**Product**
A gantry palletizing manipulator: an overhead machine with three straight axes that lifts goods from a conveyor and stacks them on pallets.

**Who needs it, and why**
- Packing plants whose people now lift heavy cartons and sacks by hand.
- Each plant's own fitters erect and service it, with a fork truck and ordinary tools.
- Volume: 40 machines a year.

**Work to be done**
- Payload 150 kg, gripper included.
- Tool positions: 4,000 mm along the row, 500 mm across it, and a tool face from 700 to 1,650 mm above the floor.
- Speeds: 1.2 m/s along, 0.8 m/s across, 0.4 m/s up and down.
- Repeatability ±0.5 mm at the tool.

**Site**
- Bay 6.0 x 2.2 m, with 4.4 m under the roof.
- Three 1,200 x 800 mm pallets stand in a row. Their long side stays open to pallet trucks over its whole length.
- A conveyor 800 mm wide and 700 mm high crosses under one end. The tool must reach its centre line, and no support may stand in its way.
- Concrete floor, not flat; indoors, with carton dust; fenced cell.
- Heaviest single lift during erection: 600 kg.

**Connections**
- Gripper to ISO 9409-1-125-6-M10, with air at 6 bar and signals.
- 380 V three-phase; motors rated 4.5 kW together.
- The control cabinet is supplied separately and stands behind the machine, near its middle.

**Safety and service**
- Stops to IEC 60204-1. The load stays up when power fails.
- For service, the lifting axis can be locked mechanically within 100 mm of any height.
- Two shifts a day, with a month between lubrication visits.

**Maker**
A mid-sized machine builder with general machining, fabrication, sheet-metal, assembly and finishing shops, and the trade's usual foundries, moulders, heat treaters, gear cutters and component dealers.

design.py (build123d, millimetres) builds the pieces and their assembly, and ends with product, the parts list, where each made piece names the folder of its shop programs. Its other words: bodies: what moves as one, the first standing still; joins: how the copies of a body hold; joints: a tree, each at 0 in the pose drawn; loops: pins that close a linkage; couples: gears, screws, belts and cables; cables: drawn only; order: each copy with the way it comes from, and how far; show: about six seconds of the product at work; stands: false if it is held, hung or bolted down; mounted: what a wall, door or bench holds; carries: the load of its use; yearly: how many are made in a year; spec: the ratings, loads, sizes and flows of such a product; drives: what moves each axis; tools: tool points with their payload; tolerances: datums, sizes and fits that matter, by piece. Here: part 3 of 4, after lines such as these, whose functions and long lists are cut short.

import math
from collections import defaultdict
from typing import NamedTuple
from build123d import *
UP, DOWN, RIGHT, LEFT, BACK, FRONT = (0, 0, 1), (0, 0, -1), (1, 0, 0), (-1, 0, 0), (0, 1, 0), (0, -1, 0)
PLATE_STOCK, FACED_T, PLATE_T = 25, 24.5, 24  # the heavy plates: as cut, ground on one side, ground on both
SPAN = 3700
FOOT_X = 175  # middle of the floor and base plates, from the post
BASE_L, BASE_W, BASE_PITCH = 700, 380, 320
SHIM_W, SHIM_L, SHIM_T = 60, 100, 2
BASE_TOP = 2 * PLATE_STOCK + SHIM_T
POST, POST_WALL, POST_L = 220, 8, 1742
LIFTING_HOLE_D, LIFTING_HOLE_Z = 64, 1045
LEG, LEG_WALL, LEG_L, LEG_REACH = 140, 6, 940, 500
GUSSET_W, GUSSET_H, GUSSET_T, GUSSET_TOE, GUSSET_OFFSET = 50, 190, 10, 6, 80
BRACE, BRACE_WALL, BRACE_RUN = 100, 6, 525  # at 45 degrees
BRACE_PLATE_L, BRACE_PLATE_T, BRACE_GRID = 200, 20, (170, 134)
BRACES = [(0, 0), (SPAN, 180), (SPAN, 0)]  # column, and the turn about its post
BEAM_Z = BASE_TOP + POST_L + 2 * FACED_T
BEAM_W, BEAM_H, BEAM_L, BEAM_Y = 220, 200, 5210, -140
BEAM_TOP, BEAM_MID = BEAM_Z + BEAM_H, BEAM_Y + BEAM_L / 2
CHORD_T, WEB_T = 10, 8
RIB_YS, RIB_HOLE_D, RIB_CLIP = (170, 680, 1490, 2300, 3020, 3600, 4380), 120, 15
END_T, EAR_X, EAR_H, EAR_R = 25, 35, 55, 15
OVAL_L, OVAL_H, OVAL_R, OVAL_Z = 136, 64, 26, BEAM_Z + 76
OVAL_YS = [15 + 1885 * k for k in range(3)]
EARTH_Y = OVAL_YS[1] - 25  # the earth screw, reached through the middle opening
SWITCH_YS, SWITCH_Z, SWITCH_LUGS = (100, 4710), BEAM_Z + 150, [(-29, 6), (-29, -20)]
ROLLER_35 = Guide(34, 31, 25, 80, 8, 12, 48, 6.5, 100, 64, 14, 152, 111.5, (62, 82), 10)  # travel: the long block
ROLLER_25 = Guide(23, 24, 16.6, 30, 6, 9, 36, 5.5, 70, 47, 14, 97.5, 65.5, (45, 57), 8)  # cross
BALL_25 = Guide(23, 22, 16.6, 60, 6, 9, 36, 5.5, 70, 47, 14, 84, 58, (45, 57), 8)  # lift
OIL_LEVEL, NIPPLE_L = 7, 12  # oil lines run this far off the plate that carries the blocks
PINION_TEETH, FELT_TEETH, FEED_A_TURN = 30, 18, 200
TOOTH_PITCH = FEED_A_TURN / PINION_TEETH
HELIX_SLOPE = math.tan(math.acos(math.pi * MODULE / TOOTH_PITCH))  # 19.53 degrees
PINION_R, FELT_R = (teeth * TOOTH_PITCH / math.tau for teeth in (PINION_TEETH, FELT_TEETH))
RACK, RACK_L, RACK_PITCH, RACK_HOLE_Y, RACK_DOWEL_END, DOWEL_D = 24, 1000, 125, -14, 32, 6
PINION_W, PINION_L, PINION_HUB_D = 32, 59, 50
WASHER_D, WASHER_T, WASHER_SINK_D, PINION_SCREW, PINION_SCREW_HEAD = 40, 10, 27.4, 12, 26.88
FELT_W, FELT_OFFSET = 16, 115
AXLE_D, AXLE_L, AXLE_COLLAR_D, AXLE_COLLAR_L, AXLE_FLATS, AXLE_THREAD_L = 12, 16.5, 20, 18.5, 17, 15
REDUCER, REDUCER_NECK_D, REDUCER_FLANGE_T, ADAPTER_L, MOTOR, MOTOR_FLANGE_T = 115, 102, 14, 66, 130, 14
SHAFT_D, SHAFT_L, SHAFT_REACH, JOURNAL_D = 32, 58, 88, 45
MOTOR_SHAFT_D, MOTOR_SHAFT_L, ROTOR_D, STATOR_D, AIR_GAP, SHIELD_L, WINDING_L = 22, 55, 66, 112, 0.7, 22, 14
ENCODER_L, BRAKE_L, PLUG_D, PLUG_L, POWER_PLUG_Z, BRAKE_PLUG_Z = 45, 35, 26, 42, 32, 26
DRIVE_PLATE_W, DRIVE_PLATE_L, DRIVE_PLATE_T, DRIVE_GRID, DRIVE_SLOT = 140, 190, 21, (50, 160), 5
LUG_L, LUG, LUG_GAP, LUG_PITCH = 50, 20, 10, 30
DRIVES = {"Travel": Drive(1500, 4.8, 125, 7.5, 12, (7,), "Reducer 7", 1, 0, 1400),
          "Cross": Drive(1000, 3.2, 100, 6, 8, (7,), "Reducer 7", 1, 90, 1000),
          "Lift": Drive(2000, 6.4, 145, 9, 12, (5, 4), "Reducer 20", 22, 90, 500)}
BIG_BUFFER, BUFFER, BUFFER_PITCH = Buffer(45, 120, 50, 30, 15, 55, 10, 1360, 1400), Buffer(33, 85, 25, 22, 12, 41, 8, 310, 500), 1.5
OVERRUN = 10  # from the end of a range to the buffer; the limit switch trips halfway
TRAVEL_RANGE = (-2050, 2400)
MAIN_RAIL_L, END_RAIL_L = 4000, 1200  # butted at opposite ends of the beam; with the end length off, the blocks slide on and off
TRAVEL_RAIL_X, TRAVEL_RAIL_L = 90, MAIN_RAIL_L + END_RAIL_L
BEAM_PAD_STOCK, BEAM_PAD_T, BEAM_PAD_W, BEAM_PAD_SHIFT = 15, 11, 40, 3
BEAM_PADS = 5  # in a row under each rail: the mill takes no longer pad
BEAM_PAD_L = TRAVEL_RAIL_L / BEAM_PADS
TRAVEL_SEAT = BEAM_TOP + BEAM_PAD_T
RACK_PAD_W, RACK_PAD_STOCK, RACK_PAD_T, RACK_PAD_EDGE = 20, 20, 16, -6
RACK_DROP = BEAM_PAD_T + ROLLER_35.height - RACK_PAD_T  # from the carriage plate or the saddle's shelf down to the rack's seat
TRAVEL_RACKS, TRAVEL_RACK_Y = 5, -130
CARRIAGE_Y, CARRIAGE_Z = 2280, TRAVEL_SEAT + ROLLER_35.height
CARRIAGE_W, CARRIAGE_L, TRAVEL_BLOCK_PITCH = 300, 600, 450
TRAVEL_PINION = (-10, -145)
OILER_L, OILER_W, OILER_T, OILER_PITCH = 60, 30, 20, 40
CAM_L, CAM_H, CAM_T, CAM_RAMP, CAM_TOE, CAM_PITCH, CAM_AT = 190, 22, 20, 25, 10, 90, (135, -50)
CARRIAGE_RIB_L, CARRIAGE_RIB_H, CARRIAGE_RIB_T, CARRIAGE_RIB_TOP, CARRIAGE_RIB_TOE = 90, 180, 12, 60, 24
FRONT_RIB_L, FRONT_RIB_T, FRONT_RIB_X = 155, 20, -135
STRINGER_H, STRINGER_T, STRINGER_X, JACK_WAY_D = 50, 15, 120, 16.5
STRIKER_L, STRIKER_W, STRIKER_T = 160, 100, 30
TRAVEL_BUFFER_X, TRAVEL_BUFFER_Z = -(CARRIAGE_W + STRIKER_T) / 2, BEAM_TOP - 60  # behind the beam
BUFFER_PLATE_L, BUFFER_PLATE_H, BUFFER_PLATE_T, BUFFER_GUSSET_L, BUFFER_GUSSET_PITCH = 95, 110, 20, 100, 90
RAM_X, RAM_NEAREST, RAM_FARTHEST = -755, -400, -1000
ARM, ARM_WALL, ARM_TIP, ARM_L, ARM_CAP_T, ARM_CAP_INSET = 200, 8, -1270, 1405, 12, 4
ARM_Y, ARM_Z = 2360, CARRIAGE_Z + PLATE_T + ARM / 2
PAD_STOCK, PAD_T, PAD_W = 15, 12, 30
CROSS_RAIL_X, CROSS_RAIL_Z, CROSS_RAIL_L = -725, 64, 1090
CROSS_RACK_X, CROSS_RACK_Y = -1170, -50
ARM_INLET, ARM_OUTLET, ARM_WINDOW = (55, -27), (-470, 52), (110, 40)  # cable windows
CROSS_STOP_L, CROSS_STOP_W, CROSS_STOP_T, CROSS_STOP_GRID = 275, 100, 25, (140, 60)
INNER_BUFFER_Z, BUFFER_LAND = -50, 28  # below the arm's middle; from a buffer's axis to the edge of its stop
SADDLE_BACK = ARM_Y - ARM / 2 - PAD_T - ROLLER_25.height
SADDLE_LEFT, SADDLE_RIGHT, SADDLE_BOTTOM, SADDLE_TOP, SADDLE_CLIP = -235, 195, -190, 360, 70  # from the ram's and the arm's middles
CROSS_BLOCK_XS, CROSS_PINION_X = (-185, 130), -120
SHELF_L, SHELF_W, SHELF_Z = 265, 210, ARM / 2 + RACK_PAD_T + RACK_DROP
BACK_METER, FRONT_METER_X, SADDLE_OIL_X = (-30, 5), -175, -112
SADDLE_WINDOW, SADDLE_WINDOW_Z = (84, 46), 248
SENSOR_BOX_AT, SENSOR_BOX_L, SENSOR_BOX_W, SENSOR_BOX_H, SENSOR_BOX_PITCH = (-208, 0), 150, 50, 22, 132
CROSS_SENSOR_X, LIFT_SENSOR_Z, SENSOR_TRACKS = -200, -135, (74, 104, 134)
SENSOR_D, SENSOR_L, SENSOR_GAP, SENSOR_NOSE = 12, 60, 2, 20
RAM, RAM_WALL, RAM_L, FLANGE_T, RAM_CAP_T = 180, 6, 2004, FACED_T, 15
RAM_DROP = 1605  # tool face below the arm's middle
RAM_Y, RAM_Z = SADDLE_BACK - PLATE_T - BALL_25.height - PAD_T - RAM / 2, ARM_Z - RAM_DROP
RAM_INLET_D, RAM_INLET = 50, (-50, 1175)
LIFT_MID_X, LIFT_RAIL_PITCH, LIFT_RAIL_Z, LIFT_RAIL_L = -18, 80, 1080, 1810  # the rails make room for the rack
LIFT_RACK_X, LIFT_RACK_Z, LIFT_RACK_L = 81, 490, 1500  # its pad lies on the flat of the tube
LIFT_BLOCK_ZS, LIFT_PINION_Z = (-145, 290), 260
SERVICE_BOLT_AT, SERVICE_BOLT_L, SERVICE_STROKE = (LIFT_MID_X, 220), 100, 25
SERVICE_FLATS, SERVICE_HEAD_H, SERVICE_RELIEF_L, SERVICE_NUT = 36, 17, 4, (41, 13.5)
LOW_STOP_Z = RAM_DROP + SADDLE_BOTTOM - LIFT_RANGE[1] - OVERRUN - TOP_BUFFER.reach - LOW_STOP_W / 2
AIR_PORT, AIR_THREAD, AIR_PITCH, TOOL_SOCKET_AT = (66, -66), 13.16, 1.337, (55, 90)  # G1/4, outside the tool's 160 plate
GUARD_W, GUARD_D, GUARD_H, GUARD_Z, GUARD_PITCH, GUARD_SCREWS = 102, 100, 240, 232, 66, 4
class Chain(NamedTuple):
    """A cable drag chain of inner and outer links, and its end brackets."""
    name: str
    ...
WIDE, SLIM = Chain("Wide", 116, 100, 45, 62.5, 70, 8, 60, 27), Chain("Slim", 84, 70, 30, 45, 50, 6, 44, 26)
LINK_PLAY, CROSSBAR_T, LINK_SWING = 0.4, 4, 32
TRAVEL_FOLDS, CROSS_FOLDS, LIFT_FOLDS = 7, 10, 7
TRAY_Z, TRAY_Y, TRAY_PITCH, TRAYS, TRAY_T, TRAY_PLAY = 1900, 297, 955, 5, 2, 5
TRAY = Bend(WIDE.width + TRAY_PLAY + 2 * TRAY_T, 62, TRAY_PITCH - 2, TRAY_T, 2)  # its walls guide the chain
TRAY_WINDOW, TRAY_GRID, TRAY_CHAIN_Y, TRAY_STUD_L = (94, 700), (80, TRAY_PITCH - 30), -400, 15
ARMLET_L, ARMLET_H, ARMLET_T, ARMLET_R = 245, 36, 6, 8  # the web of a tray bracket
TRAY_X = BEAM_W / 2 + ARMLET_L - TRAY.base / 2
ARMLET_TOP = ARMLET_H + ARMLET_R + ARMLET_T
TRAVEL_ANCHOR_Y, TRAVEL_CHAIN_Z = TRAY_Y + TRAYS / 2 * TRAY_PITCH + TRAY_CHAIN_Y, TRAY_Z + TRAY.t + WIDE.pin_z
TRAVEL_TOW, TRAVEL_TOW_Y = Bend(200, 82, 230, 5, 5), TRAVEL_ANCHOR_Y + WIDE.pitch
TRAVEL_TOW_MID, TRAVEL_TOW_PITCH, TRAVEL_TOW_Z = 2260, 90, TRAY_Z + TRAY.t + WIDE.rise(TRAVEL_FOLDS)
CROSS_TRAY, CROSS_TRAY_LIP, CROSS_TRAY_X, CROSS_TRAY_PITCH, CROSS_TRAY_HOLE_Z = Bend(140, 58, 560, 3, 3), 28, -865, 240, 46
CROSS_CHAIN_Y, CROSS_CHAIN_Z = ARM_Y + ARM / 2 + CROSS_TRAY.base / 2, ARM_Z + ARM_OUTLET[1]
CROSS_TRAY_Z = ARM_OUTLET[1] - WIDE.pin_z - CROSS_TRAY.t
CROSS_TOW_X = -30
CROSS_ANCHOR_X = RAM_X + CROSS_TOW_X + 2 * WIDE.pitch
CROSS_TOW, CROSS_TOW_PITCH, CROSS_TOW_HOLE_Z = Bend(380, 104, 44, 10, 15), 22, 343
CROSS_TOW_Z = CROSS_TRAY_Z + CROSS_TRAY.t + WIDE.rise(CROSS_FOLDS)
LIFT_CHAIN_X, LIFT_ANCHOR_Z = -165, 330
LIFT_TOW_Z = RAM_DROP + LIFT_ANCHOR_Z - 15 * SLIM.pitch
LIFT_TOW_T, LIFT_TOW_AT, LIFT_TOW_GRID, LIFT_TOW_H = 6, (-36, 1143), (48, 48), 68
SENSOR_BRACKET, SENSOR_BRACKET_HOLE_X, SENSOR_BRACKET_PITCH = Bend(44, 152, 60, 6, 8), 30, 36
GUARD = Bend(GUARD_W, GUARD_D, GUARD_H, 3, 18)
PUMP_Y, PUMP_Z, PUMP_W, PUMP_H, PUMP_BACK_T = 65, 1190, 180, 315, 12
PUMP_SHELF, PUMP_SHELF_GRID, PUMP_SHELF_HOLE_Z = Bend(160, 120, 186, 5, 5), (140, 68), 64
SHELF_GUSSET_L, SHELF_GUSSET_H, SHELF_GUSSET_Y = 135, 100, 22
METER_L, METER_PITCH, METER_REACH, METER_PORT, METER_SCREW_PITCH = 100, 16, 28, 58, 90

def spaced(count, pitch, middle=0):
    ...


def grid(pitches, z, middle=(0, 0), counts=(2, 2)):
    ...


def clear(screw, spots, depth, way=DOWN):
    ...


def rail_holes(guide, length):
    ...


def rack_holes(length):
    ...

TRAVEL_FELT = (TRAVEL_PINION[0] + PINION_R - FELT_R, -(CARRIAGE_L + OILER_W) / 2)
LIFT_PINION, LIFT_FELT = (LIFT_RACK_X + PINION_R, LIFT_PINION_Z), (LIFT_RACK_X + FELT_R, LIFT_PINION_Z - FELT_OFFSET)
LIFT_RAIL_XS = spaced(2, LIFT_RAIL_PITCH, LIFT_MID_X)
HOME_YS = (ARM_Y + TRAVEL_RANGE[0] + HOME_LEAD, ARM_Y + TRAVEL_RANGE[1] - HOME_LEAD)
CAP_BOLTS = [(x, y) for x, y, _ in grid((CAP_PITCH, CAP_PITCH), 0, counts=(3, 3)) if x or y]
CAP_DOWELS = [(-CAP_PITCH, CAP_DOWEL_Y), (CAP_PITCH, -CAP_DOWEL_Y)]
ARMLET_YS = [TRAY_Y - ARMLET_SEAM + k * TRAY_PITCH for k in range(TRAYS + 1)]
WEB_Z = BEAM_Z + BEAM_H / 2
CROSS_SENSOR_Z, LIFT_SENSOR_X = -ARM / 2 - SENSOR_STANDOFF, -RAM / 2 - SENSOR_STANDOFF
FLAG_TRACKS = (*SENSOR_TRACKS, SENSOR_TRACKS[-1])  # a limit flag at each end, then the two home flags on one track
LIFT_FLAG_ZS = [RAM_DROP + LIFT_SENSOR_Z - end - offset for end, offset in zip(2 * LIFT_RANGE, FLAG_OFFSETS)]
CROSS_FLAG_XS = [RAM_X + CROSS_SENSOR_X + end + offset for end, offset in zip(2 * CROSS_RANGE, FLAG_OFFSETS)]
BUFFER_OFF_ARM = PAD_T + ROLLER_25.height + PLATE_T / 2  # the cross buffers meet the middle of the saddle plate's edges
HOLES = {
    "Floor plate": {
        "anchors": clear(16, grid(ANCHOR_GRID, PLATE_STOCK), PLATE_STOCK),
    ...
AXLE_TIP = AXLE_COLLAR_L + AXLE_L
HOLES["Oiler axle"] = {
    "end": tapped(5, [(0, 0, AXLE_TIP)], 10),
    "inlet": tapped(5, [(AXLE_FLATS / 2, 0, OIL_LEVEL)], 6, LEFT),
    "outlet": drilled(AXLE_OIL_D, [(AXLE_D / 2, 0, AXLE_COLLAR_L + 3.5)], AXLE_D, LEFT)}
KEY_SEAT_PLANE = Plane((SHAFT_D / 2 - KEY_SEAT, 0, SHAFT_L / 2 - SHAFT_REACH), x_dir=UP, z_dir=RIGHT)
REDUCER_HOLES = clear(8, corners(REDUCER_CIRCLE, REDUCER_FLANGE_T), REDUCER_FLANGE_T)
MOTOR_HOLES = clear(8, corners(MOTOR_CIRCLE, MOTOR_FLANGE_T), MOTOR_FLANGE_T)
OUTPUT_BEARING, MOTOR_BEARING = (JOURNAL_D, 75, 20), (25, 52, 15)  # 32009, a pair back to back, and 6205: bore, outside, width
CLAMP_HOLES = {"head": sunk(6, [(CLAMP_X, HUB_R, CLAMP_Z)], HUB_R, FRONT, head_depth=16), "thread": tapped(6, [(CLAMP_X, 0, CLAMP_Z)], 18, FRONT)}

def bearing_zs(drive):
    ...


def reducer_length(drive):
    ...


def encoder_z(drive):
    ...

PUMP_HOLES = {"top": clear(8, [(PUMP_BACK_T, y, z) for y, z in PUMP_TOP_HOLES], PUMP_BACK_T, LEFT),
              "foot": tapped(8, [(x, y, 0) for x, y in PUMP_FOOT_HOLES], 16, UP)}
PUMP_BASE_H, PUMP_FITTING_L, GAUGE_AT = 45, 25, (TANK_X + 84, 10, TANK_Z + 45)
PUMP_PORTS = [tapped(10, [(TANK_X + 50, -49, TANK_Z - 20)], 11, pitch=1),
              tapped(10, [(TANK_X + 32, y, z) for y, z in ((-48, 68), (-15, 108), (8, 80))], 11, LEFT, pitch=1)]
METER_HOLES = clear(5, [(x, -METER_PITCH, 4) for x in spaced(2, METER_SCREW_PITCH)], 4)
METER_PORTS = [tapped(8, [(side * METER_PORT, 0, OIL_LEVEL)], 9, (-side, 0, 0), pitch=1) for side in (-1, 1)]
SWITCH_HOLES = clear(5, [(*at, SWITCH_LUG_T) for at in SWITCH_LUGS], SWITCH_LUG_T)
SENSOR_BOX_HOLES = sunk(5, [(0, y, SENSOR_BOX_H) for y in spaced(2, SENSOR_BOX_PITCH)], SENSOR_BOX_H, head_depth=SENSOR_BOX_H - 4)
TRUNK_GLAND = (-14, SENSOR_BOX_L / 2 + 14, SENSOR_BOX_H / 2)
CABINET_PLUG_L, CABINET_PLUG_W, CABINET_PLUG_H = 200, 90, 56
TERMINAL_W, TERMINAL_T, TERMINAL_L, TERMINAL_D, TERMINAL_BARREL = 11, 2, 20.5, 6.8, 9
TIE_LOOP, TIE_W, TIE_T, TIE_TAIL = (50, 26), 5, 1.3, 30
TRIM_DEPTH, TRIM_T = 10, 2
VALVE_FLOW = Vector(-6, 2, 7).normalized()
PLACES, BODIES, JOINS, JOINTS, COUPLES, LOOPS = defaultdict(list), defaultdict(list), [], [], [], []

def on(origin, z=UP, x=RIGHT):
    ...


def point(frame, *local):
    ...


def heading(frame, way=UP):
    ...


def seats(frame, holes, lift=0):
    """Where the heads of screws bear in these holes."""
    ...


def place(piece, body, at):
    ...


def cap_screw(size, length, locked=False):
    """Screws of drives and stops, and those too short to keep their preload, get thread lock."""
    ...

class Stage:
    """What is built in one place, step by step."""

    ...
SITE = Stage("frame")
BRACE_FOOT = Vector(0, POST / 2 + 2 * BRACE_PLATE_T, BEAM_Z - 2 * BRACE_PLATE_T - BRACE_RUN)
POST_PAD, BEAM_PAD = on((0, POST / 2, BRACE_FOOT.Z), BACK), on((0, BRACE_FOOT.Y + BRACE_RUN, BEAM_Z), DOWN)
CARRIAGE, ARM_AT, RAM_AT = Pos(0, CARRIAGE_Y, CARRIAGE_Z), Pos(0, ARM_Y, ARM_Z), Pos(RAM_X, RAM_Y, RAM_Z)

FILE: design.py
SADDLE, SHELF = on((RAM_X, SADDLE_BACK, ARM_Z), FRONT), Pos(RAM_X, SADDLE_BACK, ARM_Z + SHELF_Z)
PUMP = Pos(POST / 2, PUMP_Y, PUMP_Z)
CABINET_PLUG = Pos(460, 2230, 0) * Rot(0, 0, 150)
OIL_VALVE = Vector(248, 40, 1757)
METERS = {"Travel": ARM_AT * on((0, 0, ARM / 2), UP, BACK), "Cross": SADDLE * on((*BACK_METER, 0), DOWN, LEFT),
          "Lift": SADDLE * on((FRONT_METER_X, LIFT_FELT[1], PLATE_T), UP, FRONT)}
SENSOR_MOUNTS = {"Cross": SADDLE * on((CROSS_SENSOR_X, CROSS_SENSOR_Z, 0), DOWN, FRONT), "Lift": SADDLE * on((LIFT_SENSOR_X, LIFT_SENSOR_Z, PLATE_T), UP, LEFT)}


class Mesh(NamedTuple):
    """Where a drive stands to its rack."""
    rack: Location
    station: float  # of the pinion, along the rack
    height: float  # from the rack's seat to the face under the drive plate
    felt: float  # from the pinion to the felt pinion, along the rack
    inlet_turn: float
    body: str
    sense: int  # 1 where the slide carries the rack, -1 where it carries the pinion

    @property
    def frame(self):
        return self.rack * Pos(self.station, PINION_R, self.height) * Rot(0, 0, -90)

    @property
    def axle(self):
        return self.frame * Pos(PINION_R - FELT_R, self.felt, -PLATE_T) * Rot(0, 0, self.inlet_turn) * Rot(180, 0, 0)

    def phase(self, radius, offset, z):
        return Rot(0, 0, math.degrees(((self.height + z) * HELIX_SLOPE - self.station - offset) % TOOTH_PITCH / radius))


MESHES = {
    "Travel": Mesh(on((TRAVEL_PINION[0] + PINION_R, TRAVEL_RACK_Y, BEAM_TOP + RACK_PAD_T), UP, BACK), CARRIAGE_Y + TRAVEL_PINION[1] - TRAVEL_RACK_Y,
                   RACK_DROP + PLATE_T, TRAVEL_FELT[1] - TRAVEL_PINION[1], 180, "carriage", -1),
    "Cross": Mesh(ARM_AT * Pos(CROSS_RACK_X, CROSS_RACK_Y, ARM / 2 + RACK_PAD_T), RAM_X + CROSS_PINION_X - CROSS_RACK_X,
                  RACK_DROP + PLATE_T, FELT_OFFSET, 0, "saddle", -1),
    "Lift": Mesh(RAM_AT * on((LIFT_RACK_X, RAM / 2 + PAD_T, LIFT_RACK_Z), BACK, UP), RAM_DROP + LIFT_PINION_Z - LIFT_RACK_Z,
                 BALL_25.height + PLATE_T, -FELT_OFFSET, 0, "saddle", 1)}


def motor_frame(axis):
    drive = DRIVES[axis]
    return MESHES[axis].frame * Pos(0, 0, DRIVE_PLATE_T + reducer_length(drive) + ADAPTER_L) * Rot(0, 0, drive.plug_turn)


def lug_frame(axis):
    return MESHES[axis].frame * Pos(DRIVE_PLATE_W / 2 + LUG_GAP + LUG / 2, 0, 0)


def erect_column(y, post_piece):
    floor, base, under_cap = Pos(FOOT_X, y, 0), Pos(FOOT_X, y, BASE_TOP - PLATE_STOCK), BASE_TOP + POST_L
    anchors = HOLES["Floor plate"]["anchors"]
    SITE.fit("Floor plate", floor)
    SITE.fit("Anchor stud", *seats(floor, anchors, -PLATE_STOCK))
    SITE.fit("Washer M16", *seats(floor, anchors))
    SITE.fit("Nut M16", *seats(floor, anchors, 3))
    column = Stage("frame")
    sole = column.fit("Base plate", base)
    post = column.fit(post_piece, Pos(0, y, BASE_TOP), weld=sole)
    leg = column.fit("Short leg", Pos(LEG_REACH - LEG / 2, y, BASE_TOP), weld=sole)
    column.fit("Crosspiece", on((POST / 2, y, BASE_TOP + LEG_L - LEG / 2), RIGHT, UP), way=UP, travel=POST_L, weld=post + leg)
    cap = column.fit("Cap plate", Pos(0, y, under_cap), weld=post)
    for turn in range(0, 360, 90):
        side = Pos(0, y, under_cap) * Rot(0, 0, turn)
        column.fit("Cap gusset", *[side * on((POST / 2, at - GUSSET_T / 2, 0), BACK) for at in spaced(2, 2 * GUSSET_OFFSET)], way=heading(side, RIGHT), weld=post + cap)
    column.fit("Brace pad", *[Pos(0, y, 0) * Rot(0, 0, turn) * POST_PAD for at, turn in BRACES if at == y], weld=post)
    SITE.take(f"column at {y}", column, UP, 100)
    SITE.fit("Washer M20", *seats(base, HOLES["Base plate"]["bolts"]))
    SITE.screw(20, 50, HOLES["Base plate"]["bolts"], base, lift=3)
    SITE.fit("Nut M16", *seats(base, HOLES["Base plate"]["levelling"]))
    SITE.fit("Levelling screw", *seats(base, HOLES["Base plate"]["levelling"], 70 - PLATE_STOCK - SHIM_T), travel=80)
    for side in (-1, 1):
        SITE.fit("Base shim", *[floor * on((x, side * BASE_PITCH / 2, PLATE_STOCK), UP, (side, 0, 0)) for x in spaced(3, BASE_PITCH)], way=(0, side, 0), travel=2 * SHIM_L)
    SITE.fit("Hole plug", *[on((0, y + side * POST / 2, BASE_TOP + LIFTING_HOLE_Z), (0, side, 0)) for side in (-1, 1)], snap=post)


def travel_buffers():
    """The front of each buffer's body, facing the striker."""
    reach = STRIKER_W / 2 + OVERRUN + BIG_BUFFER.reach
    return [on((TRAVEL_BUFFER_X, ARM_Y + end + side * reach, TRAVEL_BUFFER_Z), (0, -side, 0)) for end, side in zip(TRAVEL_RANGE, (-1, 1))]


BUFFER_PLATE_AT = Pos(0, 0, -2 * BIG_BUFFER.nut_h - BUFFER_PLATE_T)
PAD_ROWS = [on((side * TRAVEL_RAIL_X, BEAM_MID, BEAM_TOP), UP, (0, side, 0)) for side in (1, -1)]


def raise_beam():
    beam = Stage("frame")
    bottom = beam.fit("Beam bottom", on((0, BEAM_MID, BEAM_Z), UP, BACK))
    back = beam.fit("Beam back web", on((-BEAM_W / 2, BEAM_MID, WEB_Z), RIGHT, BACK), way=UP, weld=bottom)
    ribs = beam.fit("Beam rib", *[on((0, y, WEB_Z), FRONT) for y in RIB_YS], way=UP, travel=BEAM_H, weld=bottom + back)
    front = beam.fit("Beam front web", on((BEAM_W / 2 - WEB_T, BEAM_MID, WEB_Z), RIGHT, BACK), weld=bottom + ribs)
    top = beam.fit("Beam top", on((0, BEAM_MID, BEAM_TOP - CHORD_T), UP, BACK), weld=back + front)
    for k in range(TRAVEL_RACKS):
        beam.fit("Travel rack pad", MESHES["Travel"].rack * Pos((k + 0.5) * RACK_L, 0, -RACK_PAD_T), weld=top)
    for x in spaced(BEAM_PADS, BEAM_PAD_L):
        beam.fit("Travel rail pad", *[row * Pos(x, 0, 0) for row in PAD_ROWS], weld=top)
    for y, way in ((BEAM_Y, FRONT), (BEAM_Y + BEAM_L + END_T, BACK)):
        beam.fit("Beam end plate", on((0, y, WEB_Z), FRONT), way=way, weld=bottom + back + front + top)
    for buffer in travel_buffers():
        holder = beam.fit("Buffer plate", buffer * BUFFER_PLATE_AT, way=LEFT, weld=back)
        root, side = buffer * BUFFER_PLATE_AT * Pos(-BEAM_W / 2 - TRAVEL_BUFFER_X, 0, 0), BUFFER_GUSSET_PITCH / 2
        beam.fit("Buffer gusset", *[root * on((0, y - GUSSET_T / 2, 0), BACK, DOWN) for y in (-side, side)], way=LEFT, travel=BUFFER_PLATE_L + 10, weld=back + holder)
    beam.fit("Brace pad", *[Pos(0, y, 0) * Rot(0, 0, turn) * BEAM_PAD for y, turn in BRACES], weld=bottom)
    for y in (0, SPAN):
        foot = beam.fit("Beam foot", Pos(0, y, BEAM_Z - FACED_T), way=DOWN, weld=bottom)
        beam.fit("Dowel 12x40", *[Pos(dx, y + dy, BEAM_Z - FACED_T - 20) for dx, dy in CAP_DOWELS], way=DOWN, press=foot)
    SITE.take("beam", beam, UP, 100)
    SITE.fit(cap_screw(16, 45), *[on((dx, y + dy, BASE_TOP + POST_L), DOWN) for y in (0, SPAN) for dx, dy in CAP_BOLTS], travel=GUSSET_H + 60)
    for number, (y, turn) in enumerate(BRACES, 1):
        side, brace = Pos(0, y, 0) * Rot(0, 0, turn), Stage("frame")
        ends = [side * pad * Pos(0, 0, BRACE_PLATE_T) for pad in (POST_PAD, BEAM_PAD)]
        tube = brace.fit("Knee brace", side * on(BRACE_FOOT, (0, 1, 1), (0, 1, -1)))
        for end in ends:
            brace.fit("Brace plate", end, way=heading(end, DOWN), weld=tube)
        SITE.take(f"brace {number}", brace, heading(side, (0, 1, -1)), 100)
        SITE.screw(12, 35, HOLES["Brace plate"]["bolts"], *ends, room=2 * BRACE)


def lay_rack(stage, axis, length):
    for number, start in enumerate(range(0, length, RACK_L), 1):
        run, at = min(RACK_L, length - start), MESHES[axis].rack * Pos(start, 0, 0)
        stage.fit("Rack" if run == RACK_L else "Short rack", at)
        stage.screw(6, 25, rack_holes(run)["screws"], at)
        stage.fit("Dowel 6x32", *seats(at, rack_holes(run)["dowels"], -34), press=[f"{axis} rack pad-{min(number, len(PLACES[axis + ' rack pad']))}"])


def lay_guides(stage, axis, guide, length, rails):
    stage.fit(f"{axis} rail", *rails)
    stage.screw(guide.screw, 30 if guide is ROLLER_35 else 25, rail_holes(guide, length), *rails)


def fit_pins(stage, frame, holes, holder):
    """They stand 5 proud, and the blocks' reference edges are pressed against them."""
    stage.fit("Dowel 6x16", *seats(frame, holes, -11), press=holder)


def fit_lug(stage, axis):
    stage.fit("Jack lug", lug_frame(axis))
    stage.screw(8, 35, HOLES["Jack lug"]["feet"], lug_frame(axis), locked=True)


def fit_buffer(piece, at, way, nut, *nut_seats, travel=150):
    """It is screwed in until the slide meets it at the right place, and locked there."""
    SITE.put([place(name, SITE.body, at) for name in (piece, f"{piece} plunger")], heading(at, way), travel)
    SITE.fit(nut, *[at * seat for seat in nut_seats], travel=100)


def fit_meter(stage, axis):
    stage.fit("Metering block", METERS[axis])
    stage.screw(5, 10, METER_HOLES, METERS[axis])

def fit_oiler(stage, axis):
    """The felt pinion on its axle."""
    mesh, z = MESHES[axis], -PLATE_T - AXLE_COLLAR_L - (AXLE_L + FELT_W) / 2
    stage.fit("Oiler axle", mesh.axle)  # with thread lock
    stage.fit("Oil fitting", mesh.axle * on((AXLE_FLATS / 2, 0, OIL_LEVEL), RIGHT, BACK), travel=8)
    felt = mesh.frame * Pos(PINION_R - FELT_R, mesh.felt, z) * mesh.phase(FELT_R, mesh.felt, z)
    stage.fit("Felt pinion", felt, way=heading(mesh.axle), travel=20, body=f"{axis.lower()} oiler")
    stage.fit("Large washer M5", mesh.axle * Pos(0, 0, AXLE_TIP), travel=10)
    stage.fit("Button screw M5x8, thread lock", mesh.axle * Pos(0, 0, AXLE_TIP + 1), travel=10)


def fit_drive(axis):
    """Builds a drive on the bench, sets it in clear of the rack, draws it into mesh and clamps it."""
    drive, mesh, name = DRIVES[axis], MESHES[axis], axis.lower()
    fixed, output, rotor, kind = mesh.body, f"{name} pinion", f"{name} rotor", drive.reducer
    SITE.body = fixed
    bench, face, motor = Stage(fixed), mesh.frame * Pos(0, 0, DRIVE_PLATE_T), motor_frame(axis)
    pinion_z = SHAFT_L - SHAFT_REACH - PINION_L
    shaft, top = face * mesh.phase(PINION_R, 0, DRIVE_PLATE_T + pinion_z), face * Pos(0, 0, reducer_length(drive))
    out, inward = heading(face), heading(face, DOWN)
    bench.fit("Drive plate", mesh.frame)
    train = [(output, place(f"{kind} shaft", output, shaft))]
    if len(drive.stages) > 1:
        train.append((f"{name} carrier", place(f"{kind} carrier", f"{name} carrier", face)))
    train.append((rotor, place(f"{kind} sun", rotor, top)))
    bench.put([place(f"{kind} housing", fixed, face), place(f"{kind} adapter", fixed, top), *[copy for _, copy in train],
               *[place(f"{kind} bearing", fixed, face * Pos(0, 0, z)) for z in bearing_zs(drive)]], out, 120)
    bench.screw(8, 35, HOLES["Drive plate"]["reducer"], mesh.frame, locked=True)
    for seat, (x, y, _) in zip(seats(face, REDUCER_HOLES), REDUCER_HOLES.spots):
        bench.lead_in("Nut M8", seat, heading(face, (0, 0, 12)), heading(face, (x, y, 0)))
    bench.fit("Parallel key", shaft * KEY_SEAT_PLANE.location, travel=20, body=output)
    pinion = bench.fit("Pinion", shaft * Pos(0, 0, pinion_z), way=inward, travel=70, body=output)
    end = shaft * on((0, 0, pinion_z), DOWN)
    bench.fit("Pinion washer", end, body=output)
    bench.fit("Pinion screw, thread lock", end * Pos(0, 0, WASHER_T - (WASHER_SINK_D - PINION_SCREW_HEAD) / 2), body=output)
    parts = [place(f"{axis} motor case", fixed, motor), place(f"{axis} motor stator", fixed, motor), place(f"{axis} motor rotor", rotor, motor),
             *[place(f"{axis} motor bearing", fixed, motor * Pos(0, 0, z)) for z in (SHIELD_L - MOTOR_BEARING[2], drive.case_l - SHIELD_L)],
             place(f"{axis} motor brake", fixed, motor * Pos(0, 0, drive.case_l)), place(f"{axis} motor encoder", fixed, motor * Pos(0, 0, encoder_z(drive)))]
    bench.put(parts, out, 80)
    JOINS.append([train[-1][1], f"{axis} motor rotor-1", "clamp"])
    bench.screw(8, 25, MOTOR_HOLES, motor, locked=True)
    bench.fit(cap_screw(6, 16), *seats(top, CLAMP_HOLES["head"]), travel=MOTOR, body=rotor)
    SITE.take(f"{name} drive", bench, path=[heading(mesh.frame, (-5, 0, 0)), heading(mesh.frame, (0, 0, 100))])
    clamps = clear(10, grid(DRIVE_GRID, DRIVE_PLATE_T), DRIVE_PLATE_T)
    SITE.lead_in("Nut M8", mesh.frame * on((DRIVE_PLATE_W / 2, 0, LUG / 2), RIGHT, BACK), heading(face, (0, 0, 4 * LUG)), heading(face, (0, math.copysign(MOTOR / 2 + LUG, -mesh.felt), 0)))
    SITE.fit("Jack screw", *seats(lug_frame(axis), HOLES["Jack lug"]["screw"]), travel=120)
    SITE.fit("Washer M10", *seats(mesh.frame, clamps), travel=20)
    SITE.screw(10, 40, clamps, mesh.frame, lift=2, locked=True)
    turn = mesh.sense * 360 / FEED_A_TURN
    for body, at in [(body, face) for body, _ in train] + [(f"{name} oiler", mesh.axle)]:
        JOINTS.append({"name": body, "type": "hinge", "on": fixed, "moves": body, "at": at.position, "axis": out})
    COUPLES.append({"follows": output, "drive": name, "ratio": turn, "between": [*pinion, RACK_IN_MESH[axis]], "unit": True})
    COUPLES.append({"follows": f"{name} oiler", "drive": name, "ratio": turn * PINION_TEETH / FELT_TEETH, "between": [*BODIES[f"{name} oiler"], RACK_IN_MESH[axis]], "unit": True})
    for (slow, wheel), (fast, sun), ratio in zip(train, train[1:], drive.stages):
        COUPLES.append({"follows": fast, "drive": slow, "ratio": ratio, "between": [sun, wheel], "unit": True})


RACK_IN_MESH = {"Travel": "Rack-3", "Cross": f"Rack-{TRAVEL_RACKS + 1}", "Lift": "Short rack-1"}


def build_travel_axis():
    lay_rack(SITE, "Travel", TRAVEL_RACKS * RACK_L)
    for pad in PAD_ROWS:
        main, end = (pad * Pos(x, 0, BEAM_PAD_T) for x in (-END_RAIL_L / 2, MAIN_RAIL_L / 2))
        lay_guides(SITE, "Travel", ROLLER_35, MAIN_RAIL_L, [main])
        for side in (-1, 1):
            outward = Vector(heading(pad, (side, 0, 0)))
            block = on(Vector(pad.position.X, CARRIAGE_Y, TRAVEL_SEAT) + outward * TRAVEL_BLOCK_PITCH / 2, UP, outward)
            SITE.lead_in("Travel block", block, tuple(end.position - block.position), (0, 0, 100), body="carriage")
        lay_guides(SITE, "Travel end", ROLLER_35, END_RAIL_L, [end])
    for buffer in travel_buffers():
        fit_buffer("Buffer", buffer, UP, "Buffer nut M45", BUFFER_PLATE_AT * Pos(0, 0, BUFFER_PLATE_T), BUFFER_PLATE_AT * Rot(180, 0, 0))

    carriage, SITE.body, deck = Stage("carriage"), "carriage", CARRIAGE_Z + PLATE_T
    sole = carriage.fit("Carriage plate", CARRIAGE)
    arm = carriage.fit("Arm tube", ARM_AT, weld=sole)
    carriage.fit("Arm cap", ARM_AT * on((ARM_TIP, 0, 0), LEFT, FRONT), ARM_AT * on((ARM_TIP + ARM_L, 0, 0), RIGHT, FRONT), weld=arm)
    carriage.fit("Carriage rib", *[on((x - CARRIAGE_RIB_T / 2, ARM_Y + ARM / 2, deck), RIGHT, BACK) for x in spaced(2, 2 * TRAVEL_RAIL_X)], way=UP, travel=ARM + 10, weld=sole + arm)
    for piece, x in (("Front rib", FRONT_RIB_X + FRONT_RIB_T / 2), ("Carriage stringer", STRINGER_X + STRINGER_T / 2)):
        carriage.fit(piece, on((x, ARM_Y - ARM / 2, deck), LEFT, FRONT), way=UP, travel=ARM + 10, weld=sole + arm)
    carriage.fit("Striker", on((-CARRIAGE_W / 2, ARM_Y, deck - STRIKER_L / 2), LEFT, UP), weld=sole + arm)
    carriage.fit("Cross rail pad", *[ARM_AT * on((CROSS_RAIL_X, -ARM / 2, z), FRONT, LEFT) for z in spaced(2, 2 * CROSS_RAIL_Z)], weld=arm)
    carriage.fit("Cross rack pad", MESHES["Cross"].rack * Pos(RACK_L / 2, 0, -RACK_PAD_T), weld=arm)
    carriage.fit("Arm grommet", *[ARM_AT * on((x, side * ARM / 2, z), (0, side, 0)) for (x, z), side in ((ARM_INLET, -1), (ARM_OUTLET, 1))], snap=arm)
    carriage.fit("Small grommet", *seats(ARM_AT, HOLES["Arm tube"]["oil"]), travel=ARM, snap=arm)
    fit_pins(carriage, CARRIAGE, HOLES["Carriage plate"]["pins"], sole)
    cam = CARRIAGE * on((CAM_AT[0] + CAM_T / 2, CAM_AT[1], 0), LEFT, BACK)
    carriage.fit("Switch cam", cam, way=DOWN)
    carriage.screw(6, 25, HOLES["Switch cam"]["screws"], cam)
    SITE.take("carriage", carriage, path=[(-2, 0, 0), (0, 0, 2 * STRIKER_L)])
    SITE.screw(10, 25, HOLES["Carriage plate"]["blocks"], CARRIAGE)
    SITE.fit("Oil elbow", *[CARRIAGE * on(spot, UP, LEFT) for spot in HOLES["Carriage plate"]["oil"].spots])
    fit_meter(SITE, "Travel")
    oiler, bracket = Stage("carriage"), CARRIAGE * Pos(*TRAVEL_FELT, 0)
    oiler.fit("Oiler bracket", bracket)
    fit_oiler(oiler, "Travel")
    SITE.take("travel felt", oiler, path=[(-5, 0, 0), (0, -OILER_W / 2, 0), (0, 0, 100)])
    SITE.screw(6, 40, HOLES["Oiler bracket"]["screws"], bracket)
    fit_lug(SITE, "Travel")
    fit_drive("Travel")


def fit_flags(stage, places):
    stage.fit("Sensor flag", *places, travel=20)
    stage.screw(5, 10, HOLES["Sensor flag"]["screws"], *places)


def build_cross_axis():
    lay_guides(SITE, "Cross", ROLLER_25, CROSS_RAIL_L, [pad * Pos(0, 0, PAD_T) for pad in PLACES["Cross rail pad"]])
    lay_rack(SITE, "Cross", RACK_L)
    fit_flags(SITE, [on((x, SADDLE_BACK + track, ARM_Z - ARM / 2), DOWN) for x, track in zip(CROSS_FLAG_XS, FLAG_TRACKS)])
    for x, nipple in zip(CROSS_BLOCK_XS[::-1], (LEFT, RIGHT)):
        SITE.fit("Cross block", *[SADDLE * on((x, z, -ROLLER_25.height), UP, nipple) for z in spaced(2, 2 * CROSS_RAIL_Z)], way=LEFT, travel=CROSS_RAIL_L, body="saddle")
    stop = ARM_AT * on((ARM_TIP - ARM_CAP_T, 0, 0), LEFT, FRONT)
    SITE.fit("Cross stop", stop)
    SITE.screw(10, 40, HOLES["Cross stop"]["screws"], stop, locked=True)
    fit_buffer("Cross buffer", *seats(stop, HOLES["Cross stop"]["buffer"]), DOWN, "Buffer nut M33", on((0, 0, -CROSS_STOP_T), DOWN))
    inner = RAM_NEAREST + SADDLE_RIGHT + OVERRUN + BUFFER.reach
    fit_buffer("Cross buffer", ARM_AT * on((inner, -ARM / 2 - BUFFER_OFF_ARM, INNER_BUFFER_Z), LEFT, FRONT), UP, "Buffer nut M33", Pos(0, 0, inner - FRONT_RIB_X + FRONT_RIB_T / 2))

    saddle, SITE.body, holes = Stage("saddle"), "saddle", HOLES["Saddle plate"]
    wall = saddle.fit("Saddle plate", SADDLE)
    fit_pins(saddle, SADDLE, holes["cross pins"], wall)
    fit_pins(saddle, SADDLE, holes["lift pins"], wall)
    shelf = saddle.fit("Saddle shelf", SHELF, way=BACK)
    saddle.screw(10, 30, holes["shelf"], SADDLE, locked=True)
    saddle.fit("Dowel 6x32", *seats(SADDLE, holes["shelf dowels"], -34), press=shelf)
    fit_lug(saddle, "Cross")
    fit_lug(saddle, "Lift")
    saddle.fit("Saddle grommet", SADDLE * Pos(LIFT_CHAIN_X, SADDLE_WINDOW_Z, PLATE_T), snap=wall)
    saddle.fit("Oil grommet", *seats(SADDLE, holes["oil"]), snap=wall)
    saddle.fit("Service nut", *seats(SADDLE, holes["service bolt"]), travel=SHELF_W)
    saddle.fit("Service bolt", *seats(SADDLE, holes["service bolt"], SERVICE_NUT[1] + SERVICE_STROKE), travel=SHELF_W + SERVICE_BOLT_L)
    fit_oiler(saddle, "Cross")
    fit_meter(saddle, "Cross")
    saddle.fit("Oil plug", *seats(METERS["Cross"], METER_PORTS[0]), travel=20)  # the end of the main line
    SITE.take("saddle", saddle, path=[(20 * HELIX_SLOPE, 0, 20), (0, 0, 5), (0, -SHELF_W, 0)])
    SITE.screw(8, 25, holes["cross blocks"], SADDLE)
    fit_oiler(SITE, "Lift")
    fit_meter(SITE, "Lift")
    for axis, mount in SENSOR_MOUNTS.items():
        head = Stage("saddle")
        head.fit("Sensor bracket", mount)
        head.fit("Proximity sensor", *[mount * on((-SENSOR_NOSE, 0, z), RIGHT, BACK) for z in SENSOR_TRACKS])
        head.fit("Sensor nut", *[mount * on((x, 0, z), way, BACK) for x, way in ((0, LEFT), (SENSOR_BRACKET.t, RIGHT)) for z in SENSOR_TRACKS])
        SITE.take(f"{axis.lower()} sensors", head, heading(mount, RIGHT), 150)
        SITE.screw(6, 12, HOLES["Sensor bracket"]["screws"], mount)
    box = SADDLE * Pos(*SENSOR_BOX_AT, PLATE_T)
    SITE.fit("Sensor box", box)
    SITE.screw(5, 10, SENSOR_BOX_HOLES, box)


def build_lift_axis():
    """The ram comes with its blocks on its rails; they are screwed to the saddle from behind, over and under the arm."""
    ram = Stage("ram")
    tube = ram.fit("Ram tube", RAM_AT)
    ram.fit("Tool flange", RAM_AT, way=DOWN, weld=tube)
    ram.fit("Ram cap", RAM_AT * Pos(0, 0, RAM_L - RAM_CAP_T), weld=tube)
    ram.fit("Lift rail pad", *[RAM_AT * on((x, RAM / 2, LIFT_RAIL_Z), BACK, UP) for x in LIFT_RAIL_XS], weld=tube)
    ram.fit("Lift rack pad", MESHES["Lift"].rack * Pos(LIFT_RACK_L / 2, 0, -PAD_T), weld=tube)
    low, top = RAM_AT * on((LIFT_MID_X, RAM / 2 + PAD_T, LOW_STOP_Z), BACK, LEFT), RAM_AT * Pos(0, 0, RAM_L)
    ram.fit("Stop pad", low * Pos(0, 0, -PAD_T), weld=tube)
    lay_guides(ram, "Lift", BALL_25, LIFT_RAIL_L, [pad * Pos(0, 0, PAD_T) for pad in PLACES["Lift rail pad"]])
    lay_rack(ram, "Lift", LIFT_RACK_L)
    fit_flags(ram, [on((RAM_X - RAM / 2, SADDLE_BACK - PLATE_T - track, RAM_Z + z), LEFT, UP) for z, track in zip(LIFT_FLAG_ZS, FLAG_TRACKS)])
    ram.fit("Ram grommet", RAM_AT * on((-RAM / 2, *RAM_INLET), LEFT, UP), snap=tube)
    for z, nipple in zip(LIFT_BLOCK_ZS, (BACK, FRONT)):
        ram.fit("Lift block", *[SADDLE * on((x, z, PLATE_T + BALL_25.height), DOWN, nipple) for x in LIFT_RAIL_XS], way=UP, travel=RAM_L / 3, body="saddle")
    ram.fit("Top stop", top)
    ram.screw(12, 40, HOLES["Top stop"]["screws"], top, locked=True)
    ram.lead_in("Air fitting", RAM_AT * Pos(*AIR_PORT, FLANGE_T), (0, 0, 60), (-AIR_PORT[0], 0, 0), (0, -RAM, 0))
    ram.fit("Tool socket", *seats(RAM_AT, HOLES["Ram tube"]["socket"]))
    SITE.take("ram", ram, path=[(0, -20, -20 * HELIX_SLOPE), (0, -RAM, 0)])
    SITE.screw(8, 25, HOLES["Saddle plate"]["lift blocks"], SADDLE)
    fit_drive("Lift")
    guard = SADDLE * on((SADDLE_RIGHT + GUARD.t, GUARD_Z, GUARD_D + PLATE_T / 2 - 10), DOWN, LEFT)
    SITE.fit("Pinion guard", guard, way=RIGHT, travel=GUARD_W + 10)
    SITE.fit("Button screw M5x8, thread lock", *seats(guard, HOLES["Pinion guard"]["screws"]))
    SITE.body = "ram"
    SITE.fit("Low stop", low)
    SITE.screw(10, 40, HOLES["Low stop"]["screws"], low, locked=True)
    for piece, stop, hole in (("Top buffer", top, HOLES["Top stop"]["buffer"]), ("Lift buffer", low, HOLES["Low stop"]["buffer"])):
        fit_buffer(piece, *seats(stop, hole), DOWN, f"Buffer nut M{hole.d}", on((0, 0, -hole.depth), DOWN))


class Run(NamedTuple):
    """A drag chain as it lies: straight links from its fixed end, the pins of its half turn, straight links to its moving end."""
    chain: Chain
    fixed: str
    anchor: Location
    moving: str
    tow: Location
    lying: int
    folds: int
    returning: int
    closing: int  # the pin that is snapped in last
    sense: int  # 1 where the slide's + way leads from the fixed end to the turn

    def turn_at(self, stroke):
        return self.lying + self.sense * stroke / (2 * self.chain.pitch)

    def bends(self, stroke=0):
        """The angle at each pin when the slide has gone so far."""
        start = self.turn_at(stroke)
        return [180 / self.folds * max(min(k + 1 - start, start + self.folds - k, 1), 0) for k in range(self.lying + self.folds + self.returning)]

    def pins(self):
        at = self.anchor * Pos(self.chain.end_l / 2, 0, self.chain.pin_z)
        for bend in self.bends():
            yield (at := at * Rot(0, -bend, 0))
            at = at * Pos(self.chain.pitch, 0, 0)


RUNS = {
    "Travel": Run(WIDE, "frame", on((TRAY_X, TRAVEL_ANCHOR_Y, TRAY_Z + TRAY.t), UP, BACK),
                  "carriage", on((TRAY_X, TRAVEL_TOW_Y, TRAVEL_TOW_Z), UP, BACK), 23, TRAVEL_FOLDS, 22, 35, 1),
    "Cross": Run(WIDE, "carriage", on((CROSS_ANCHOR_X, CROSS_CHAIN_Y, CROSS_CHAIN_Z - WIDE.pin_z), UP, LEFT),
                 "saddle", on((RAM_X + CROSS_TOW_X, CROSS_CHAIN_Y, ARM_Z + CROSS_TOW_Z), UP, LEFT), 5, CROSS_FOLDS, 3, 17, -1),
    "Lift": Run(SLIM, "saddle", SADDLE * on((LIFT_CHAIN_X, LIFT_ANCHOR_Z, PLATE_T), UP, BACK),
                "ram", RAM_AT * on((LIFT_CHAIN_X, -RAM / 2, LIFT_TOW_Z), BACK, UP), 2, LIFT_FOLDS, 17, 25, 1)}


def link_names(axis):
    return [f"{axis.lower()} chain link {k + 1}" for k in range(len(RUNS[axis].bends()) - 1)]


def pin_name(axis, k):
    return f"{axis.lower()} chain pin {k + 1}"


def hang_chain(axis, *path):
    """The chain goes on whole, with both its end brackets."""
    run, chain, pins, bends = RUNS[axis], RUNS[axis].chain, list(RUNS[axis].pins()), RUNS[axis].bends()
    bodies = [run.fixed, *link_names(axis), run.moving]
    parts = [place(f"{chain.name} chain end", body, at * Pos(chain.end_l / 2, 0, chain.pin_z)) for body, at in ((run.fixed, run.anchor), (run.moving, run.tow))]
    parts += [place(f"{chain.name} chain {'outer' if k % 2 else 'inner'} link", body, pins[k]) for k, body in enumerate(link_names(axis))]
    hinges = [(k, bodies[k], bodies[k + 1], FRONT) for k in range(run.closing)] + [(k, bodies[k + 1], bodies[k], BACK) for k in range(len(pins) - 1, run.closing, -1)]
    for k, before, body, about in hinges:
        JOINTS.append({"name": pin_name(axis, k), "type": "hinge", "on": before, "moves": body, "at": pins[k].position, "axis": heading(pins[k], about),
                       "range": (-bends[k], LINK_SWING - bends[k]), "limp": True})
    LOOPS.append({"between": bodies[run.closing:run.closing + 2], "at": pins[run.closing].position, "axis": heading(run.tow, FRONT)})
    SITE.steps.append({"put": parts, "path": path})


def hang_lift_chain():
    SITE.body, tow = "ram", RAM_AT * on((LIFT_TOW_AT[0], -RAM / 2, LIFT_TOW_AT[1]), FRONT)
    hang_chain("Lift", (-RAM, 0, 0))
    SITE.fit(cap_screw(6, 16), *seats(SADDLE, HOLES["Saddle plate"]["chain"]), body="saddle")
    SITE.fit("Lift tow plate", tow)
    SITE.screw(6, 12, HOLES["Lift tow plate"]["screws"], tow)
    SITE.screw(6, 12, HOLES["Lift tow plate"]["chain"], tow)


def hang_cross_chain():
    tow, tray = SADDLE * on((CROSS_TOW_X, CROSS_TOW_Z, 0), FRONT, DOWN), ARM_AT * on((CROSS_TRAY_X, ARM / 2, CROSS_TRAY_Z), UP, BACK)
    SITE.body = "saddle"
    SITE.lead_in("Cross tow bracket", tow, (0, 50, 0), (CROSS_TOW.width, 0, 0), (0, 0, 200))
    SITE.screw(8, 20, HOLES["Cross tow bracket"]["screws"], tow)
    SITE.body = "carriage"
    SITE.fit("Cross tray", tray, way=BACK)
    SITE.screw(6, 10, HOLES["Cross tray"]["screws"], tray)
    hang_chain("Cross", (0, 0, WIDE.height), (0, 2 * WIDE.width, 0))
    SITE.screw(6, 10, HOLES["Cross tray"]["chain"], tray)
    SITE.fit(cap_screw(6, 16), *seats(tow, HOLES["Cross tow bracket"]["chain"]), body="saddle")


def hang_travel_chain():
    brackets = [Pos(BEAM_W / 2, y, TRAY_Z - ARMLET_TOP) for y in ARMLET_YS]
    trays = [Pos(TRAY_X - TRAY.base / 2, TRAY_Y + (k + 0.5) * TRAY_PITCH, TRAY_Z) for k in range(TRAYS)]
    SITE.body, tow = "carriage", on((CARRIAGE_W / 2, TRAVEL_TOW_MID, TRAVEL_TOW_Z), DOWN)
    SITE.fit("Travel tow bracket", tow, way=RIGHT)
    SITE.screw(8, 20, HOLES["Travel tow bracket"]["screws"], tow)
    SITE.body = "frame"
    SITE.fit("Tray bracket", *brackets, way=RIGHT)
    SITE.screw(8, 16, HOLES["Tray bracket"]["bolts"], *brackets)
    for number, tray in enumerate(trays, 1):
        bench = Stage("frame")
        sheet = bench.fit("Chain tray", tray)
        studs = [tray * on(spot, DOWN) for spot in HOLES["Chain tray"]["studs"].spots]  # flush, since the chain lies over them
        bench.fit("Tray stud", *studs, way=UP, travel=TRAY.leg + TRAY_STUD_L, press=sheet)
        SITE.take(f"tray {number}", bench, UP)
        SITE.fit("Lock nut M5", *[at * Pos(0, 0, TRAY.t + ARMLET_T) for at in studs])
    SITE.lead_in("Edge trim", trays[1] * Pos(TRAY.base / 2, TRAY_WINDOW[1] / 2, 0), (0, -2 * TRIM_DEPTH, 0), (0, 0, -TRAY.leg))  # where the cables hang
    JOINS.append(["Edge trim-1", "Chain tray-2", "clamp"])
    hang_chain("Travel", (0, 0, 2 * WIDE.height), (2 * WIDE.width, 0, 0))
    SITE.screw(6, 10, HOLES["Chain tray"]["chain"], trays[TRAYS // 2])
    SITE.fit(cap_screw(6, 12), *seats(tow, HOLES["Travel tow bracket"]["chain"]), body="carriage")


BATTERY_PLACES = {"Travel": Pos(-25, -MOTOR / 2 - 10, -25) * Rot(0, 20, 0), "Lift": Pos(10, MOTOR / 2 + 10, -10) * Rot(0, 100, 0)}  # from the encoder
BATTERY_LEADS = [(axis, piece, motor_frame(axis) * Pos(0, 0, encoder_z(DRIVES[axis])) * at * Pos(x, 0, 0))
                 for axis, at in BATTERY_PLACES.items() for piece, x in (("Encoder battery", 10), ("Battery plug", -10))]
DROP_Y = 2040  # where the cables hang from the tray
TIE_AT = Vector(TRAY_X - 13, DROP_Y, 1520)


def fit_pump_and_switches():
    SITE.body = "frame"
    shelf, bracket = on((POST / 2, 0, PUMP_Z), DOWN), Stage("frame")
    sheet = bracket.fit("Pump shelf", shelf)
    bracket.fit("Shelf gusset", on((POST / 2 + PUMP_SHELF.t, SHELF_GUSSET_Y, PUMP_Z - PUMP_SHELF.t), BACK), way=(1, 0, -1), travel=PUMP_SHELF.base, weld=sheet)
    SITE.take("pump shelf", bracket, RIGHT)
    SITE.screw(8, 16, HOLES["Pump shelf"]["post"], shelf)
    SITE.put([place(f"Pump {part}", "frame", PUMP) for part in ("frame", "head", "tank", "lid", "gauge", "switch")], RIGHT, 200)
    for piece, seat in zip(("Pump fitting", "Filler nipple", "Relief valve", "Bleed screw"), [seat for ports in PUMP_PORTS for seat in seats(PUMP, ports)]):
        SITE.fit(piece, seat)
    SITE.screw(8, 20, PUMP_HOLES["top"], PUMP)
    SITE.screw(8, 16, HOLES["Pump shelf"]["pump"], shelf)
    limits = [on((BEAM_W / 2, y, SWITCH_Z), RIGHT, BACK) for y in SWITCH_YS]
    homes = [on((-BEAM_W / 2, y, SWITCH_Z), LEFT, FRONT) for y in HOME_YS]
    SITE.fit("Limit switch", *limits)
    SITE.fit("Home sensor", *homes)
    SITE.screw(5, 10, SWITCH_HOLES, *limits, *homes)
    earth = on((WEB_T - BEAM_W / 2, EARTH_Y, OVAL_Z), RIGHT, BACK)
    for piece, z in (("Earth terminal", 0), ("Spring washer M6", TERMINAL_T), ("Earth screw", TERMINAL_T + 1.6)):
        SITE.fit(piece, earth * Pos(0, 0, z), travel=BEAM_W + 20)
    SITE.fit("Beam grommet", *[on((BEAM_W / 2, y, OVAL_Z), RIGHT, BACK) for y in OVAL_YS], snap=["Beam front web-1"])
    SITE.fit("Oil valve", Pos(OIL_VALVE), way=RIGHT)
    SITE.fit("Cabinet plug", CABINET_PLUG)
    SITE.fit("Cable tie", Pos(TIE_AT))
    for axis, piece, at in BATTERY_LEADS:  # they hang on their leads
        SITE.fit(piece, at, way=heading(motor_frame(axis), (0, math.copysign(1, BATTERY_PLACES[axis].position.Y), 0)), body=MESHES[axis].body)


erect_column(0, "Pump post")
erect_column(SPAN, "Post")
raise_beam()
build_travel_axis()
build_cross_axis()
build_lift_axis()
hang_lift_chain()
fit_drive("Cross")
hang_cross_chain()
fit_pump_and_switches()
hang_travel_chain()


# Cables, air and oil lines

ORANGE, GREEN, BLACK, GREY, RED, NYLON = "#c8683a rubber", "#5f8a45 rubber", "black rubber", "#8a8c8a plastic", "#c0484e plastic", "#e4dcb4 plastic"
LINES = {  # through the travel chain: diameter, sheath and lane
    "oil": (6, BLACK, -43), "Lift power": (10, ORANGE, -33), "Lift encoder": (7, GREEN, -23), "Travel power": (10, ORANGE, -13),
    "Travel encoder": (7, GREEN, -3), "Cross power": (10, ORANGE, 7), "Cross encoder": (7, GREEN, 17), "tool": (6, BLACK, 25),
    "air": (8, RED, 33), "sensors": (8, BLACK, 42)}
BRANCH_D, LEAD_D, EARTH_D, BEND_FACTOR = 4, 5, 6, 3.5
COIL_MIDDLE = Vector(180, 1980)  # under the beam and on the cabinet's side of it, clear of the pallets
COIL = [(190, 2360), (20, 2400), (-100, 2310), (-110, 2130), (20, 1850), (250, 1710), (440, 1810), (460, 1980), (330, 2040)]
HOSE_LOOP = [(306, 50, 1440), (285, 45, 1515), (238, -5, 1549), (176, -45, 1515), (122, -55, 1380), (155, -60, 1290), (235, -68, 1246),
             (360, -70, 1248), (474, -55, 1309), (508, -45, 1395), (462, -20, 1495)]


def laid(body, d, *path, factor=BEND_FACTOR):
    """A line through corners, each bent to a radius of some diameters."""
    path = [Vector(p) for p in path]
    ways = [(b - a).normalized() for a, b in zip(path, path[1:])]
    stations = [(path[0], ways[0])]
    for corner, before, after in zip(path[1:], ways, ways[1:]):
        reach = max(factor * d * math.tan(math.radians(before.get_angle(after)) / 2), d)
        stations += [(corner - before * reach, before), (corner + after * reach, after)]
    return [[body, p, way] for p, way in stations + [(path[-1], ways[-1])]]


def draped(body, *path):
    """A line that curves freely through the inner points of a path."""
    path = [Vector(p) for p in path]
    return [[body, p, ((after - p).normalized() + (p - before).normalized()).normalized()] for before, p, after in zip(path, path[1:], path[2:])]


def in_chain(axis, lane, level=0):
    run = RUNS[axis]
    return [[body, point(at, run.chain.pitch / 2, lane, level), heading(at, RIGHT)] for body, at in zip(link_names(axis), run.pins())]


def from_the_floor(number, x, y):
    """Out of the cabinet plug, once round on the floor, and up to hang under x, y."""
    row, column = divmod(number, 7)
    entry = CABINET_PLUG * Pos(CABINET_PLUG_L / 2, 11 * (column - 3), CABINET_PLUG_H / 2 + 12 * row - 6)
    coil = [COIL_MIDDLE + (Vector(p) - COIL_MIDDLE) * (1.12 - 0.04 * column) + (0, 0, 5.5 + 9 * row) for p in COIL]
    rise = [(x - 120, y, 80), (x - 160, y, 300), (x - 90, y, 750), TIE_AT + (0.8 * (x - TRAY_X), 0.6 * (y - DROP_Y), TIE_W / 2), (x, y, BEAM_Z)]
    return [["frame", entry.position, heading(entry, RIGHT)]] + draped("frame", entry.position, point(entry, 90, 0, 0), *coil, *rise)


def behind_saddle(x, z, depth):
    return point(SADDLE, x, z, -depth)


def through_beam(number, start_y):
    """Corners along the inside of the beam and out through its middle opening."""
    x, y = 12 * (number - 2), OVAL_YS[1] + 9 * number
    return [(x, start_y, OVAL_Z + 10), (x, y, OVAL_Z), (BEAM_W / 2 + 40, y, OVAL_Z), (BEAM_W / 2 + 70, y + 20, TRAY_Z - 35)]


def through_arm(lane):
    """Corners inside the arm, out through its back and onto the cross tray."""
    x = ARM_OUTLET[0] - lane
    return [(x, ARM_Y - lane, CROSS_CHAIN_Z), (x, CROSS_CHAIN_Y - lane, CROSS_CHAIN_Z), (CROSS_ANCHOR_X, CROSS_CHAIN_Y - lane, CROSS_CHAIN_Z)]


def motor_socket(name, lead):
    """The way into a motor's plug."""
    axis, kind = name.split()
    z = {"power": POWER_PLUG_Z, "brake": DRIVES[axis].case_l + BRAKE_PLUG_Z, "encoder": encoder_z(DRIVES[axis]) + ENCODER_L / 2}[kind]
    return [point(motor_frame(axis), MOTOR / 2 + PLUG_L + out, 0, z) for out in (lead, 0)]


UPPER_RUN_Z, CROSS_RUN_Z = TRAVEL_TOW_Z + WIDE.pin_z, CROSS_TOW_Z + WIDE.pin_z
# Lines that pass the saddle's window: where they turn off the cross chain, how far behind the plate they run, and their place in the window
WINDOW_WAYS = {"sensors": (50, 52, -196), "air": (60, 42, -160), "tool": (69, 33, -145), "oil": (77, 25, FRONT_METER_X)}

def off_cross_chain(name, x):
    depth = CROSS_CHAIN_Y - SADDLE_BACK - LINES[name][2]
    return [behind_saddle(CROSS_TOW_X, CROSS_RUN_Z, depth), behind_saddle(x, CROSS_RUN_Z, depth)]


def through_window(name, before_plate):
    turn_x, depth, x = WINDOW_WAYS[name]
    z = CROSS_TOW_Z - 25
    return [*off_cross_chain(name, turn_x), behind_saddle(turn_x, z, depth), behind_saddle(x, z, depth),
            behind_saddle(x, SADDLE_WINDOW_Z, depth), behind_saddle(x, SADDLE_WINDOW_Z, -PLATE_T - before_plate)]


def chain_line(number, name):
    """A cable or tube from the cabinet plug to its motor, to the sensor box or to the tool."""
    d, _, lane = LINES[name]
    x = TRAY_X + lane
    line = from_the_floor(number, TRAY_X + 0.6 * lane, DROP_Y + 12 * (number % 2))
    line += laid("frame", d, (x, DROP_Y, BEAM_Z), (x, DROP_Y, TRAVEL_CHAIN_Z), (x, TRAVEL_ANCHOR_Y, TRAVEL_CHAIN_Z)) + in_chain("Travel", -lane)
    start = [(x, TRAVEL_TOW_Y, UPPER_RUN_Z), (x, ARM_Y - ARM / 2 - 70 - lane * 0.3, UPPER_RUN_Z)]
    if name.startswith("Travel"):
        return line + laid("carriage", d, *start, *motor_socket(name, 40))
    inlet = ARM_INLET[0] - lane
    line += laid("carriage", d, start[0], (x, ARM_Y - ARM / 2 - 45, UPPER_RUN_Z + lane * 0.3), (inlet, ARM_Y - ARM / 2 - 45, UPPER_RUN_Z + lane * 0.3),
                 (inlet, ARM_Y - lane, UPPER_RUN_Z), *through_arm(lane)) + in_chain("Cross", lane)
    if name not in WINDOW_WAYS:
        return line + laid("saddle", d, *off_cross_chain(name, 90), *motor_socket(name, 70))
    if name == "sensors":
        gland = SADDLE * Pos(*SENSOR_BOX_AT, PLATE_T) * Pos(TRUNK_GLAND)
        return line + laid("saddle", d, *through_window(name, 36), point(gland, 0, 20, 0), gland.position)
    x = WINDOW_WAYS[name][2]
    line += laid("saddle", d, *through_window(name, SLIM.height / 2), point(SADDLE, x, LIFT_ANCHOR_Z, PLATE_T + SLIM.height / 2)) + in_chain("Lift", LIFT_CHAIN_X - x)
    y, z = (SLIM.height - RAM) / 2, RAM_INLET[1] + (-6 if name == "air" else 6)
    socket_x, socket_z = TOOL_SOCKET_AT
    end = [(0, -20, z), (*AIR_PORT, z), (*AIR_PORT, FLANGE_T + 4)] if name == "air" else [(socket_x, 20, z), (socket_x, 20, socket_z), (socket_x, RAM / 2 - 9, socket_z)]
    return line + laid("ram", d, *[point(RAM_AT, *p) for p in [(x, y, LIFT_TOW_Z), (x, y, z), *end]])


def brake_lead():
    """The travel brake has a lead of its own, which lies on the encoder's cable in the chain."""
    lane, level = LINES["Travel encoder"][2], LINES["Travel encoder"][0]
    x, y, z = TRAY_X + lane, DROP_Y - level, TRAVEL_CHAIN_Z + level
    line = from_the_floor(len(LINES) + 6, x, y) + laid("frame", LEAD_D, (x, y, BEAM_Z), (x, y, z), (x, TRAVEL_ANCHOR_Y, z)) + in_chain("Travel", -lane, level)
    return line + laid("carriage", LEAD_D, (x, TRAVEL_TOW_Y, UPPER_RUN_Z - level), (x, ARM_Y - ARM, UPPER_RUN_Z - level), *motor_socket("Travel brake", 25))


def oil_main():
    """From the pump through the valve, the beam and the travel chain to the metering block on top of the arm."""
    d, _, lane = LINES["oil"]
    x, slit_y, outlet = TRAY_X + lane, OVAL_YS[0] + OVAL_L / 2 - 15, PLACES["Pump fitting"][0] * Pos(0, 0, PUMP_FITTING_L)
    line = [["frame", outlet.position, heading(outlet)], *draped("frame", outlet.position, *HOSE_LOOP, OIL_VALVE - VALVE_FLOW * 40, OIL_VALVE)]
    line += laid("frame", d, OIL_VALVE, OIL_VALVE + VALVE_FLOW * 40, (BEAM_W / 2 + 16, slit_y, OVAL_Z), (BEAM_W / 2 - 30, slit_y, OVAL_Z),
                 *through_beam(5, slit_y), (x, DROP_Y, TRAY_Z - 35), (x, DROP_Y, TRAVEL_CHAIN_Z), (x, TRAVEL_ANCHOR_Y, TRAVEL_CHAIN_Z)) + in_chain("Travel", -lane)
    y, z = ARM_Y - ARM / 2 - 15, ARM_Z + ARM / 2 + OIL_LEVEL
    return line + laid("carriage", d, (x, TRAVEL_TOW_Y, UPPER_RUN_Z), (x, y, UPPER_RUN_Z), (CARRIAGE_W / 2, y, z), (0, y, z), (0, ARM_Y - METER_PORT, z))
